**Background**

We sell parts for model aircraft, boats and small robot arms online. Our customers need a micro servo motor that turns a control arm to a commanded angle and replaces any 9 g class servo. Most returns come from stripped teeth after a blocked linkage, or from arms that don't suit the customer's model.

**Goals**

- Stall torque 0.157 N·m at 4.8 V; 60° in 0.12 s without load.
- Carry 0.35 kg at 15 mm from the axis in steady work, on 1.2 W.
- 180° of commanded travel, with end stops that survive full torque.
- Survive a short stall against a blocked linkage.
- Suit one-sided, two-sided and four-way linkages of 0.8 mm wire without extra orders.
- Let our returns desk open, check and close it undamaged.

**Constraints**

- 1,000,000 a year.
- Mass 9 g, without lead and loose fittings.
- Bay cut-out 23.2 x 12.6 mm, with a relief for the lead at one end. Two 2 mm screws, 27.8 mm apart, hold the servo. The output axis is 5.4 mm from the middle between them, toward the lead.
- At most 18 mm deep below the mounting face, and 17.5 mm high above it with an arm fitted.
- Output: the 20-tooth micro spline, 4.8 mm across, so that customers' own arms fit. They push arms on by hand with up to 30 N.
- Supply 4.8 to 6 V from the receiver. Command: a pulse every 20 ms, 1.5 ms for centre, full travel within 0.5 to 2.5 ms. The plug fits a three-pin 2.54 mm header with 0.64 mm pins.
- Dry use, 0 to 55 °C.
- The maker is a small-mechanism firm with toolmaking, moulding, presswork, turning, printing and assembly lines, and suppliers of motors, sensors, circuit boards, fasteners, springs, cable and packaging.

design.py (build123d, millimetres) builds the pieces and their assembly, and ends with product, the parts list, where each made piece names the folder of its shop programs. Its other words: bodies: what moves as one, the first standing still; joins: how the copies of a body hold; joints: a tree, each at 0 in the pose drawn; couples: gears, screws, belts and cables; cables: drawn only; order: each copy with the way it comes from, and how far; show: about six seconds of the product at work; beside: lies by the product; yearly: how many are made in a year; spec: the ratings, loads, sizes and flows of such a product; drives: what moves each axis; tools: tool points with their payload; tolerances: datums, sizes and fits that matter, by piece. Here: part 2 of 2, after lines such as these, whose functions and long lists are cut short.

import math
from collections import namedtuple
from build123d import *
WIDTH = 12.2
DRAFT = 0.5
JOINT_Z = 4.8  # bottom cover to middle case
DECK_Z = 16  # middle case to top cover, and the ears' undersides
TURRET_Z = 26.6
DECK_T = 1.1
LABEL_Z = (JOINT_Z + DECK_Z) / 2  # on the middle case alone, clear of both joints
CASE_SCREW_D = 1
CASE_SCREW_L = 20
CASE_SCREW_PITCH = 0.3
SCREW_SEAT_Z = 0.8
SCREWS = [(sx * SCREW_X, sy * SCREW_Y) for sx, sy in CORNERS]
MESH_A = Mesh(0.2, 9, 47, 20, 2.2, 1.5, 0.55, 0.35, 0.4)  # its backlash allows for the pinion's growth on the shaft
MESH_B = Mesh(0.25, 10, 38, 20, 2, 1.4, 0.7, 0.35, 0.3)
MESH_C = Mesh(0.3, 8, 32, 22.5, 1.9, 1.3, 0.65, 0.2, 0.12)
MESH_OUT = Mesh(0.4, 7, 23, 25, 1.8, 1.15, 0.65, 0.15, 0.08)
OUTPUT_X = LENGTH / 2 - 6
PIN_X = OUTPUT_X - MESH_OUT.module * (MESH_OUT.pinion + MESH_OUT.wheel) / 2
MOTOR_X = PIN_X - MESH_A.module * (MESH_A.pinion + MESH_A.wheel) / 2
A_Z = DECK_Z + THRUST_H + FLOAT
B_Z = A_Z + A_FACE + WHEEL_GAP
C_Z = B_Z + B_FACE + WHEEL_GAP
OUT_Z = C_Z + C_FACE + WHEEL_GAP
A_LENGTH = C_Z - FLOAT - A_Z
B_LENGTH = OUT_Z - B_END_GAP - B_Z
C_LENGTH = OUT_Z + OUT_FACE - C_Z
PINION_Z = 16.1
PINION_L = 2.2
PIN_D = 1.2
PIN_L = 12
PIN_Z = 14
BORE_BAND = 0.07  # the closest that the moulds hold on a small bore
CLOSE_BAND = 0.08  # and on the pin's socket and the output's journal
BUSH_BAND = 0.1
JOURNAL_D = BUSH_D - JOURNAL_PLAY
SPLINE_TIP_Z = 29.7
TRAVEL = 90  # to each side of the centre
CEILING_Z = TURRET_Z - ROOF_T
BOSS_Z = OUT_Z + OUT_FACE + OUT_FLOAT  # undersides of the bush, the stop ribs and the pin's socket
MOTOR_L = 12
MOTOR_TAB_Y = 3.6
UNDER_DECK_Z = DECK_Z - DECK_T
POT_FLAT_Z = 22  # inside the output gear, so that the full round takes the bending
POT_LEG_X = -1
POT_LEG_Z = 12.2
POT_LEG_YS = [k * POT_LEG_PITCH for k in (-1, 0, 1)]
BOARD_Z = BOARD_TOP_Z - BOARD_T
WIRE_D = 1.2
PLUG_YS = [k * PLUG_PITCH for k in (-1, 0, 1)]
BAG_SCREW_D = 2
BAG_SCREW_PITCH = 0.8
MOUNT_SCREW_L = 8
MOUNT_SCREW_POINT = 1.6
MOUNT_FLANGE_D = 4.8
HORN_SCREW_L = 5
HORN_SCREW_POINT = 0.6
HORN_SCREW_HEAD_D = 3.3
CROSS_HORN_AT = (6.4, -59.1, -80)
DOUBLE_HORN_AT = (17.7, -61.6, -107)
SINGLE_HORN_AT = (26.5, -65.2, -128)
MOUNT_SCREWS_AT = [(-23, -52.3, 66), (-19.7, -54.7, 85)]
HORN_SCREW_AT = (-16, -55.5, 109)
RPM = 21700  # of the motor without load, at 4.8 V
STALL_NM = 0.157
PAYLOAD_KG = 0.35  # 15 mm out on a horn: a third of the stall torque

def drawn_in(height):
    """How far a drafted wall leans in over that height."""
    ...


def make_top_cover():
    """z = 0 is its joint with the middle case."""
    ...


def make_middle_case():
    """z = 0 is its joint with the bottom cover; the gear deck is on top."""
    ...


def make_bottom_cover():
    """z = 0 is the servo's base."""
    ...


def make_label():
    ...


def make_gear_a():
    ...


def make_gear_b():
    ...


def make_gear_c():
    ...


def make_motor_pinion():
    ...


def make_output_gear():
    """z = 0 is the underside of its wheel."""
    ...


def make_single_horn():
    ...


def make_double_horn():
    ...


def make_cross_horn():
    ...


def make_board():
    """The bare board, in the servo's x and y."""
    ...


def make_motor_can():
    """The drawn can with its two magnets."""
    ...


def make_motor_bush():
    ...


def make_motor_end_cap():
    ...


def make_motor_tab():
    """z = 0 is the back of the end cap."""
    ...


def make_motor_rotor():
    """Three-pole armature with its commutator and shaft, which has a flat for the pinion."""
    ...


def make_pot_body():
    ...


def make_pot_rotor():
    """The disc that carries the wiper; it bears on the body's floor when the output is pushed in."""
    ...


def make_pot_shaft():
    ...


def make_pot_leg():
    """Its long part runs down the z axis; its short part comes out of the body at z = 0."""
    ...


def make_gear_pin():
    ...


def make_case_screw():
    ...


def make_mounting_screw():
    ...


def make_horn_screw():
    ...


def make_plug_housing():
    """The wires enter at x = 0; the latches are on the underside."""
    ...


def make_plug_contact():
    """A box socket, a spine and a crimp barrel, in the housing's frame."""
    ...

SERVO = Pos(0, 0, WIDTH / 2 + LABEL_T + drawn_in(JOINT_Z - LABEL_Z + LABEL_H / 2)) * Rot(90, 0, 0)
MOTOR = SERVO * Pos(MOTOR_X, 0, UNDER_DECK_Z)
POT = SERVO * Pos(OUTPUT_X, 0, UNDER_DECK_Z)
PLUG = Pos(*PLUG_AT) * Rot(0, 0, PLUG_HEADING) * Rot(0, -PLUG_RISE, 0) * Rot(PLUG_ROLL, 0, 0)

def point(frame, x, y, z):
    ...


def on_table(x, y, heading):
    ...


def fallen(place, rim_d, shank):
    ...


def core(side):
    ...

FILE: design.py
if __name__ == "__main__":
    label, case_screw, mounting_screw = make_label(), make_case_screw(), make_mounting_screw()
    motor_tab, pot_leg, plug_contact = make_motor_tab(), make_pot_leg(), make_plug_contact()
    label_place = Pos(0, WIDTH / 2 - drawn_in(LABEL_Z - JOINT_Z), LABEL_Z) * Rot(DRAFT - 90, 0, 0)
    assembly = Compound(children=[
        SERVO * Pos(0, 0, JOINT_Z) * make_middle_case(),  # Middle case-1
        SERVO * Pos(0, 0, DECK_Z) * make_top_cover(),  # Top cover-1
        SERVO * make_bottom_cover(),  # Bottom cover-1
        *[SERVO * Pos(x, y, SCREW_SEAT_Z) * Rot(180, 0, 0) * case_screw for x, y in SCREWS],  # Case screw
        *[SERVO * Rot(0, 0, turn) * label_place * label for turn in (0, 180)],  # Label
        SERVO * Pos(0, 0, BOARD_Z) * make_board(),  # Control board-1
        MOTOR * make_motor_can(),  # Motor can-1
        MOTOR * make_motor_bush(),  # Motor bush-1
        MOTOR * make_motor_end_cap(),  # Motor end cap-1
        *[MOTOR * Pos(0, side * MOTOR_TAB_Y, -MOTOR_L) * motor_tab for side in (1, -1)],  # Motor terminal
        MOTOR * make_motor_rotor(),  # Motor rotor-1
        POT * make_pot_body(),  # Potentiometer body-1
        *[SERVO * Pos(POT_LEG_X, y, POT_LEG_Z) * pot_leg for y in POT_LEG_YS],  # Potentiometer leg
        POT * make_pot_rotor(),  # Potentiometer rotor-1
        POT * make_pot_shaft(),  # Potentiometer shaft-1
        SERVO * Pos(PIN_X, 0, PIN_Z) * make_gear_pin(),  # Gear pin-1
        SERVO * Pos(MOTOR_X, 0, PINION_Z) * make_motor_pinion(),  # Motor pinion-1
        SERVO * Pos(PIN_X, 0, A_Z) * make_gear_a(),  # Gear A-1
        SERVO * Pos(OUTPUT_X, 0, B_Z) * make_gear_b(),  # Gear B-1
        SERVO * Pos(PIN_X, 0, C_Z) * make_gear_c(),  # Gear C-1
        SERVO * Pos(OUTPUT_X, 0, OUT_Z) * make_output_gear(),  # Output gear-1
        PLUG * make_plug_housing(),  # Plug housing-1
        *[PLUG * Pos(0, y, 0) * plug_contact for y in PLUG_YS],  # Plug contact
        on_table(*CROSS_HORN_AT) * make_cross_horn(),  # Cross horn-1
        on_table(*DOUBLE_HORN_AT) * make_double_horn(),  # Double horn-1
        on_table(*SINGLE_HORN_AT) * make_single_horn(),  # Single horn-1
        *[fallen(place, MOUNT_FLANGE_D, MOUNT_SCREW_L - MOUNT_SCREW_POINT) * mounting_screw for place in MOUNT_SCREWS_AT],  # Mounting screw
        fallen(HORN_SCREW_AT, HORN_SCREW_HEAD_D, HORN_SCREW_L - HORN_SCREW_POINT) * make_horn_screw(),  # Horn screw-1
    ])


def copies(name, count):
    return [f"{name}-{k + 1}" for k in range(count)]


def self_tapping(diameter, pitch, length):
    return [{"male": True, "d": diameter, "pitch": -pitch, "from": [0, 0, 0], "to": [0, 0, -length]}]


def hinge(name, body, x, z):
    return {"name": name, "type": "hinge", "on": "case", "moves": body, "at": point(SERVO, x, 0, z), "axis": ABOVE}


def geared(follows, drive, mesh, pinion, wheel):
    return {"follows": follows, "drive": drive, "ratio": -mesh.wheel / mesh.pinion, "between": [pinion, wheel]}


def held(x, z, band=BORE_BAND):
    return {"at": [x, 0, z], "size": [-band / 2, band / 2]}


ABOVE, BELOW = [0, -1, 0], [0, 1, 0]  # the spline's side and the base's side
RATIO = math.prod(mesh.wheel / mesh.pinion for mesh in (MESH_A, MESH_B, MESH_C, MESH_OUT))
BLUE = "clear #0a28e0 plastic"
MOTOR_NAME = "micro brushed DC motor M10, 10 x 8 x 12, 4.8 V, 21700 rpm, stall 0.9 mN m at 0.65 A, D shaft 1"
POT_NAME = "servo potentiometer 5k linear, carbon film, 210 deg, D shaft 1.3"
PLUG_NAME = "servo plug, 3-way socket, 2.54 mm pitch, 3 A, with crimp contacts"
MOTOR_PARTS = ["Motor can-1", "Motor bush-1", "Motor end cap-1", *copies("Motor terminal", 2), "Motor rotor-1"]
POT_PARTS = ["Potentiometer body-1", *copies("Potentiometer leg", 3), "Potentiometer rotor-1", "Potentiometer shaft-1"]
PLUG_PARTS = ["Plug housing-1", *copies("Plug contact", 3)]
BAG = ["Cross horn-1", "Double horn-1", "Single horn-1", *copies("Mounting screw", 2), "Horn screw-1"]

product = {
    "name": "Micro servo, 9 g",
    "yearly": 1000000,
    "pieces": {
        "Top cover": {"folder": "top_cover", "material": "ABS", "finish": BLUE},
        "Middle case": {"folder": "middle_case", "material": "ABS", "finish": BLUE},
        "Bottom cover": {"folder": "bottom_cover", "material": "ABS", "finish": BLUE},
        "Label": {"folder": "label", "material": "PET", "finish": "white plastic"},
        "Control board": {"folder": "control_board", "material": "FR4", "finish": "green plastic"},
        # The three finest gears are of nylon, which fills their thin pinions where acetal would not
        "Motor pinion": {"folder": "motor_pinion", "material": "PA6", "finish": "white plastic"},
        "Gear A": {"folder": "gear_a", "material": "PA6", "finish": "white plastic"},
        "Gear B": {"folder": "gear_b", "material": "PA6", "finish": "white plastic"},
        "Gear C": {"folder": "gear_c", "material": "acetal (POM)", "finish": "white plastic"},
        "Output gear": {"folder": "output_gear", "material": "acetal (POM)", "finish": "white plastic"},
        "Single horn": {"folder": "single_horn", "material": "acetal (POM)", "finish": "#e4e4e6 plastic"},
        "Double horn": {"folder": "double_horn", "material": "acetal (POM)", "finish": "#e4e4e6 plastic"},
        "Cross horn": {"folder": "cross_horn", "material": "acetal (POM)", "finish": "#e4e4e6 plastic"},
        "Gear pin": {"bought": f"ISO2338 {PIN_D}x{PIN_L}"},
        "Motor can": {"bought": MOTOR_NAME, "material": "steel", "finish": "zinc steel", "grams": 1.7},
        "Motor bush": {"bought": MOTOR_NAME, "material": "sintered bronze", "finish": "brass", "grams": 0.1},
        "Motor end cap": {"bought": MOTOR_NAME, "material": "PA6", "finish": "black plastic", "grams": 0.2},
        "Motor terminal": {"bought": MOTOR_NAME, "material": "brass", "finish": "tin", "grams": 0.005},
        "Motor rotor": {"bought": MOTOR_NAME, "material": "steel", "finish": "steel", "grams": 1.2},
        "Potentiometer body": {"bought": POT_NAME, "material": "PBT-GF30", "finish": "#6fd060 plastic", "grams": 0.37},
        "Potentiometer leg": {"bought": POT_NAME, "material": "brass", "finish": "tin", "grams": 0.02},
        "Potentiometer rotor": {"bought": POT_NAME, "material": "acetal (POM)", "finish": "black plastic", "grams": 0.1},
        "Potentiometer shaft": {"bought": POT_NAME, "material": "brass", "finish": "brass", "grams": 0.24},
        "Plug housing": {"bought": PLUG_NAME, "material": "PA6", "finish": "black plastic", "grams": 0.15},
        "Plug contact": {"bought": PLUG_NAME, "material": "brass", "finish": "tin", "grams": 0.05},
        "Case screw": {"bought": "thread-forming screw 1 x 20, pan head, cross recess", "material": "steel", "finish": "nickel", "grams": 0.12,
                       "threads": self_tapping(CASE_SCREW_D, CASE_SCREW_PITCH, CASE_SCREW_L)},
        "Mounting screw": {"bought": "self-tapping screw 2 x 8, flanged pan head, cross recess", "material": "steel", "finish": "nickel", "grams": 0.24,
                           "threads": self_tapping(BAG_SCREW_D, BAG_SCREW_PITCH, MOUNT_SCREW_L)},
        "Horn screw": {"bought": "self-tapping screw 2 x 5, pan head, cross recess", "material": "steel", "finish": "nickel", "grams": 0.15,
                       "threads": self_tapping(BAG_SCREW_D, BAG_SCREW_PITCH, HORN_SCREW_L)},
    },
    "bodies": {
        "case": ["Middle case-1"],
        "output": ["Output gear-1", "Potentiometer shaft-1", "Potentiometer rotor-1"],
        "gear C": ["Gear C-1"],
        "gear B": ["Gear B-1"],
        "gear A": ["Gear A-1"],
        "rotor": ["Motor rotor-1", "Motor pinion-1"],
    },
    "joins": [
        # Nose and tabs are pushed into crush ribs, the pin into its six-sided seat, and both driving gears onto flatted shafts
        ["Motor bush-1", "Middle case-1", "press"],
        ["Potentiometer body-1", "Middle case-1", "press"],
        ["Gear pin-1", "Middle case-1", "press"],
        ["Motor pinion-1", "Motor rotor-1", "press"],
        ["Output gear-1", "Potentiometer shaft-1", "press"],
        *[[leg, "Control board-1", "solder"] for leg in copies("Motor terminal", 2) + copies("Potentiometer leg", 3)],
        *[[label, "Middle case-1", "glue"] for label in copies("Label", 2)],
    ],
    "joints": [
        # The range is the controller's, whatever the pulse; the lug meets its stop ribs 6 degrees beyond each end
        {**hinge("output", "output", OUTPUT_X, (BOSS_Z + TURRET_Z) / 2), "range": [-TRAVEL, TRAVEL]},
        hinge("gear C", "gear C", PIN_X, C_Z + C_LENGTH / 2),
        # Gear B runs loose on the potentiometer's shaft, which turns with the output; its angle is counted from the case
        hinge("gear B", "gear B", OUTPUT_X, B_Z + B_LENGTH / 2),
        hinge("gear A", "gear A", PIN_X, A_Z + A_LENGTH / 2),
        hinge("motor", "rotor", MOTOR_X, UNDER_DECK_Z),
    ],
    "couples": [
        geared("gear C", "output", MESH_OUT, "Gear C-1", "Output gear-1"),
        geared("gear B", "gear C", MESH_C, "Gear B-1", "Gear C-1"),
        geared("gear A", "gear B", MESH_B, "Gear A-1", "Gear B-1"),
        geared("motor", "gear A", MESH_A, "Motor pinion-1", "Gear A-1"),
    ],
    "drives": [{"joint": "output", "by": ["Motor can-1", "Motor rotor-1"], "rated": round(STALL_NM / 3, 3), "peak": STALL_NM, "speed": round(6 * RPM / RATIO), "brake": False}],
    "tools": [{"on": "Output gear-1", "at": point(SERVO, OUTPUT_X, 0, SPLINE_TIP_Z), "payload_kg": PAYLOAD_KG}],
    # One rail: 4.8 to 6 V from the receiver, 10 mA at rest and 0.65 A stalled, on the red and brown cores (28 AWG) to J1.
    # Logic rail: 3.3 V, 5 mA, from the regulator U3 to the controller U1, the bridge's logic and the potentiometer.
    # Command: the orange core, a pulse of 0.6 to 2.4 ms every 20 ms, through R1 to U1.
    # Motor: U1 switches the transistor bridge U2 (1.8 A), which leads by tracks to the motor's two terminals, which are soldered into the board.
    # Potentiometer: across the logic rail, its wiper back to U1, by its three legs, which are soldered into the board.
    # Limits: U1 reads the supply through R2 and R3 and holds the motor's mean voltage to 4.8 V.
    # It cuts the motor back to a third of its stall torque when the output stays stuck short of its angle.
    # There is no brake, fuse or stop button: the host cuts the supply.
    "cables": [
        {"d": WIRE_D, "finish": "#6b3a34 plastic", "through": core(1)},
        {"d": WIRE_D, "finish": "#b5182a plastic", "through": core(0)},
        {"d": WIRE_D, "finish": "#e08a1e plastic", "through": core(-1)},
    ],
    "order": [
        {"put": ["Middle case-1"]},
        {"group": "motor", "steps": [
            {"put": MOTOR_PARTS},
            # An anvil backs the motor's rear boss, under the shaft's end
            {"put": ["Motor pinion-1"], "from": ABOVE, "travel": 5},
        ]},
        # Motor and potentiometer are pressed home one by one, by a ram on their backs
        {"put": ["@motor"], "from": BELOW, "travel": 25},
        {"put": POT_PARTS, "from": BELOW, "travel": 25},
        {"put": ["Gear pin-1"], "from": ABOVE, "travel": 15},
        {"put": ["Gear A-1"], "from": ABOVE, "travel": 12},
        {"put": ["Gear B-1"], "from": ABOVE, "travel": 12},
        {"put": ["Gear C-1"], "from": ABOVE, "travel": 10},
        # An anvil stands under the tail of the potentiometer's shaft, through the open case; the flat sets the zero
        {"put": ["Output gear-1"], "from": ABOVE, "travel": 10},
        # The gears are greased before the cover goes on
        {"put": ["Top cover-1"], "from": ABOVE, "travel": 16},
        # The board goes over the legs and terminals, which stand out of the case, down onto the motor's cap, and is soldered there
        {"put": ["Control board-1"], "from": BELOW, "travel": 8},
        {"put": PLUG_PARTS, "from": [0, 0, 1], "travel": 10},
        {"put": ["Bottom cover-1"], "from": BELOW, "travel": 14},
        {"put": copies("Case screw", 4), "from": BELOW, "travel": 22},
        {"put": ["Label-1"], "from": [0, 0, 1], "travel": 5},
        {"put": ["Label-2"], "from": [0, 0, -1], "travel": 5},
        # Horns and screws come loose in a bag; the user fits them
        *[{"put": [copy], "from": [0, 0, 1], "travel": 10} for copy in BAG],
    ],
    "beside": BAG,
    "show": [
        {"move": {"output": TRAVEL}, "seconds": 1.2},
        {"move": {"output": -TRAVEL}, "seconds": 2},
        {"move": {"output": TRAVEL / 2}, "seconds": 1.4},
        {"move": {"output": -TRAVEL / 2}, "seconds": 0.8},
        {"move": {"output": 0}, "seconds": 0.6},
    ],
    # Over its whole band each small bore that runs stays free, and the bores of the motor pinion and the output stay tight on their shafts.
    "tolerances": {
        "Middle case": {"features": [held(OUTPUT_X, UNDER_DECK_Z + DECK_T / 2 - JOINT_Z)]},
        "Top cover": {"features": [{"at": [PIN_X, 0, CEILING_Z - DECK_Z], "size": [0, CLOSE_BAND]}, held(OUTPUT_X, CEILING_Z - DECK_Z, BUSH_BAND)]},
        "Motor pinion": {"features": [held(0, PINION_L / 2)]},
        "Gear A": {"features": [held(0, A_LENGTH / 2)]},
        "Gear B": {"features": [held(0, B_LENGTH / 2)]},
        "Gear C": {"features": [held(0, C_LENGTH / 2)]},
        "Output gear": {"features": [held(0, (POT_FLAT_Z - OUT_Z) / 2), held(JOURNAL_D / 2, CEILING_Z - OUT_Z, CLOSE_BAND)]},
    },
    # The mass is the servo's, without the horns and screws that lie beside it.
    "spec": {"grams": 9, "volts": 4.8, "watts": 1.2, "celsius": [0, 55], "loads": [{"joint": "output", "newton_metres": STALL_NM}]},
}
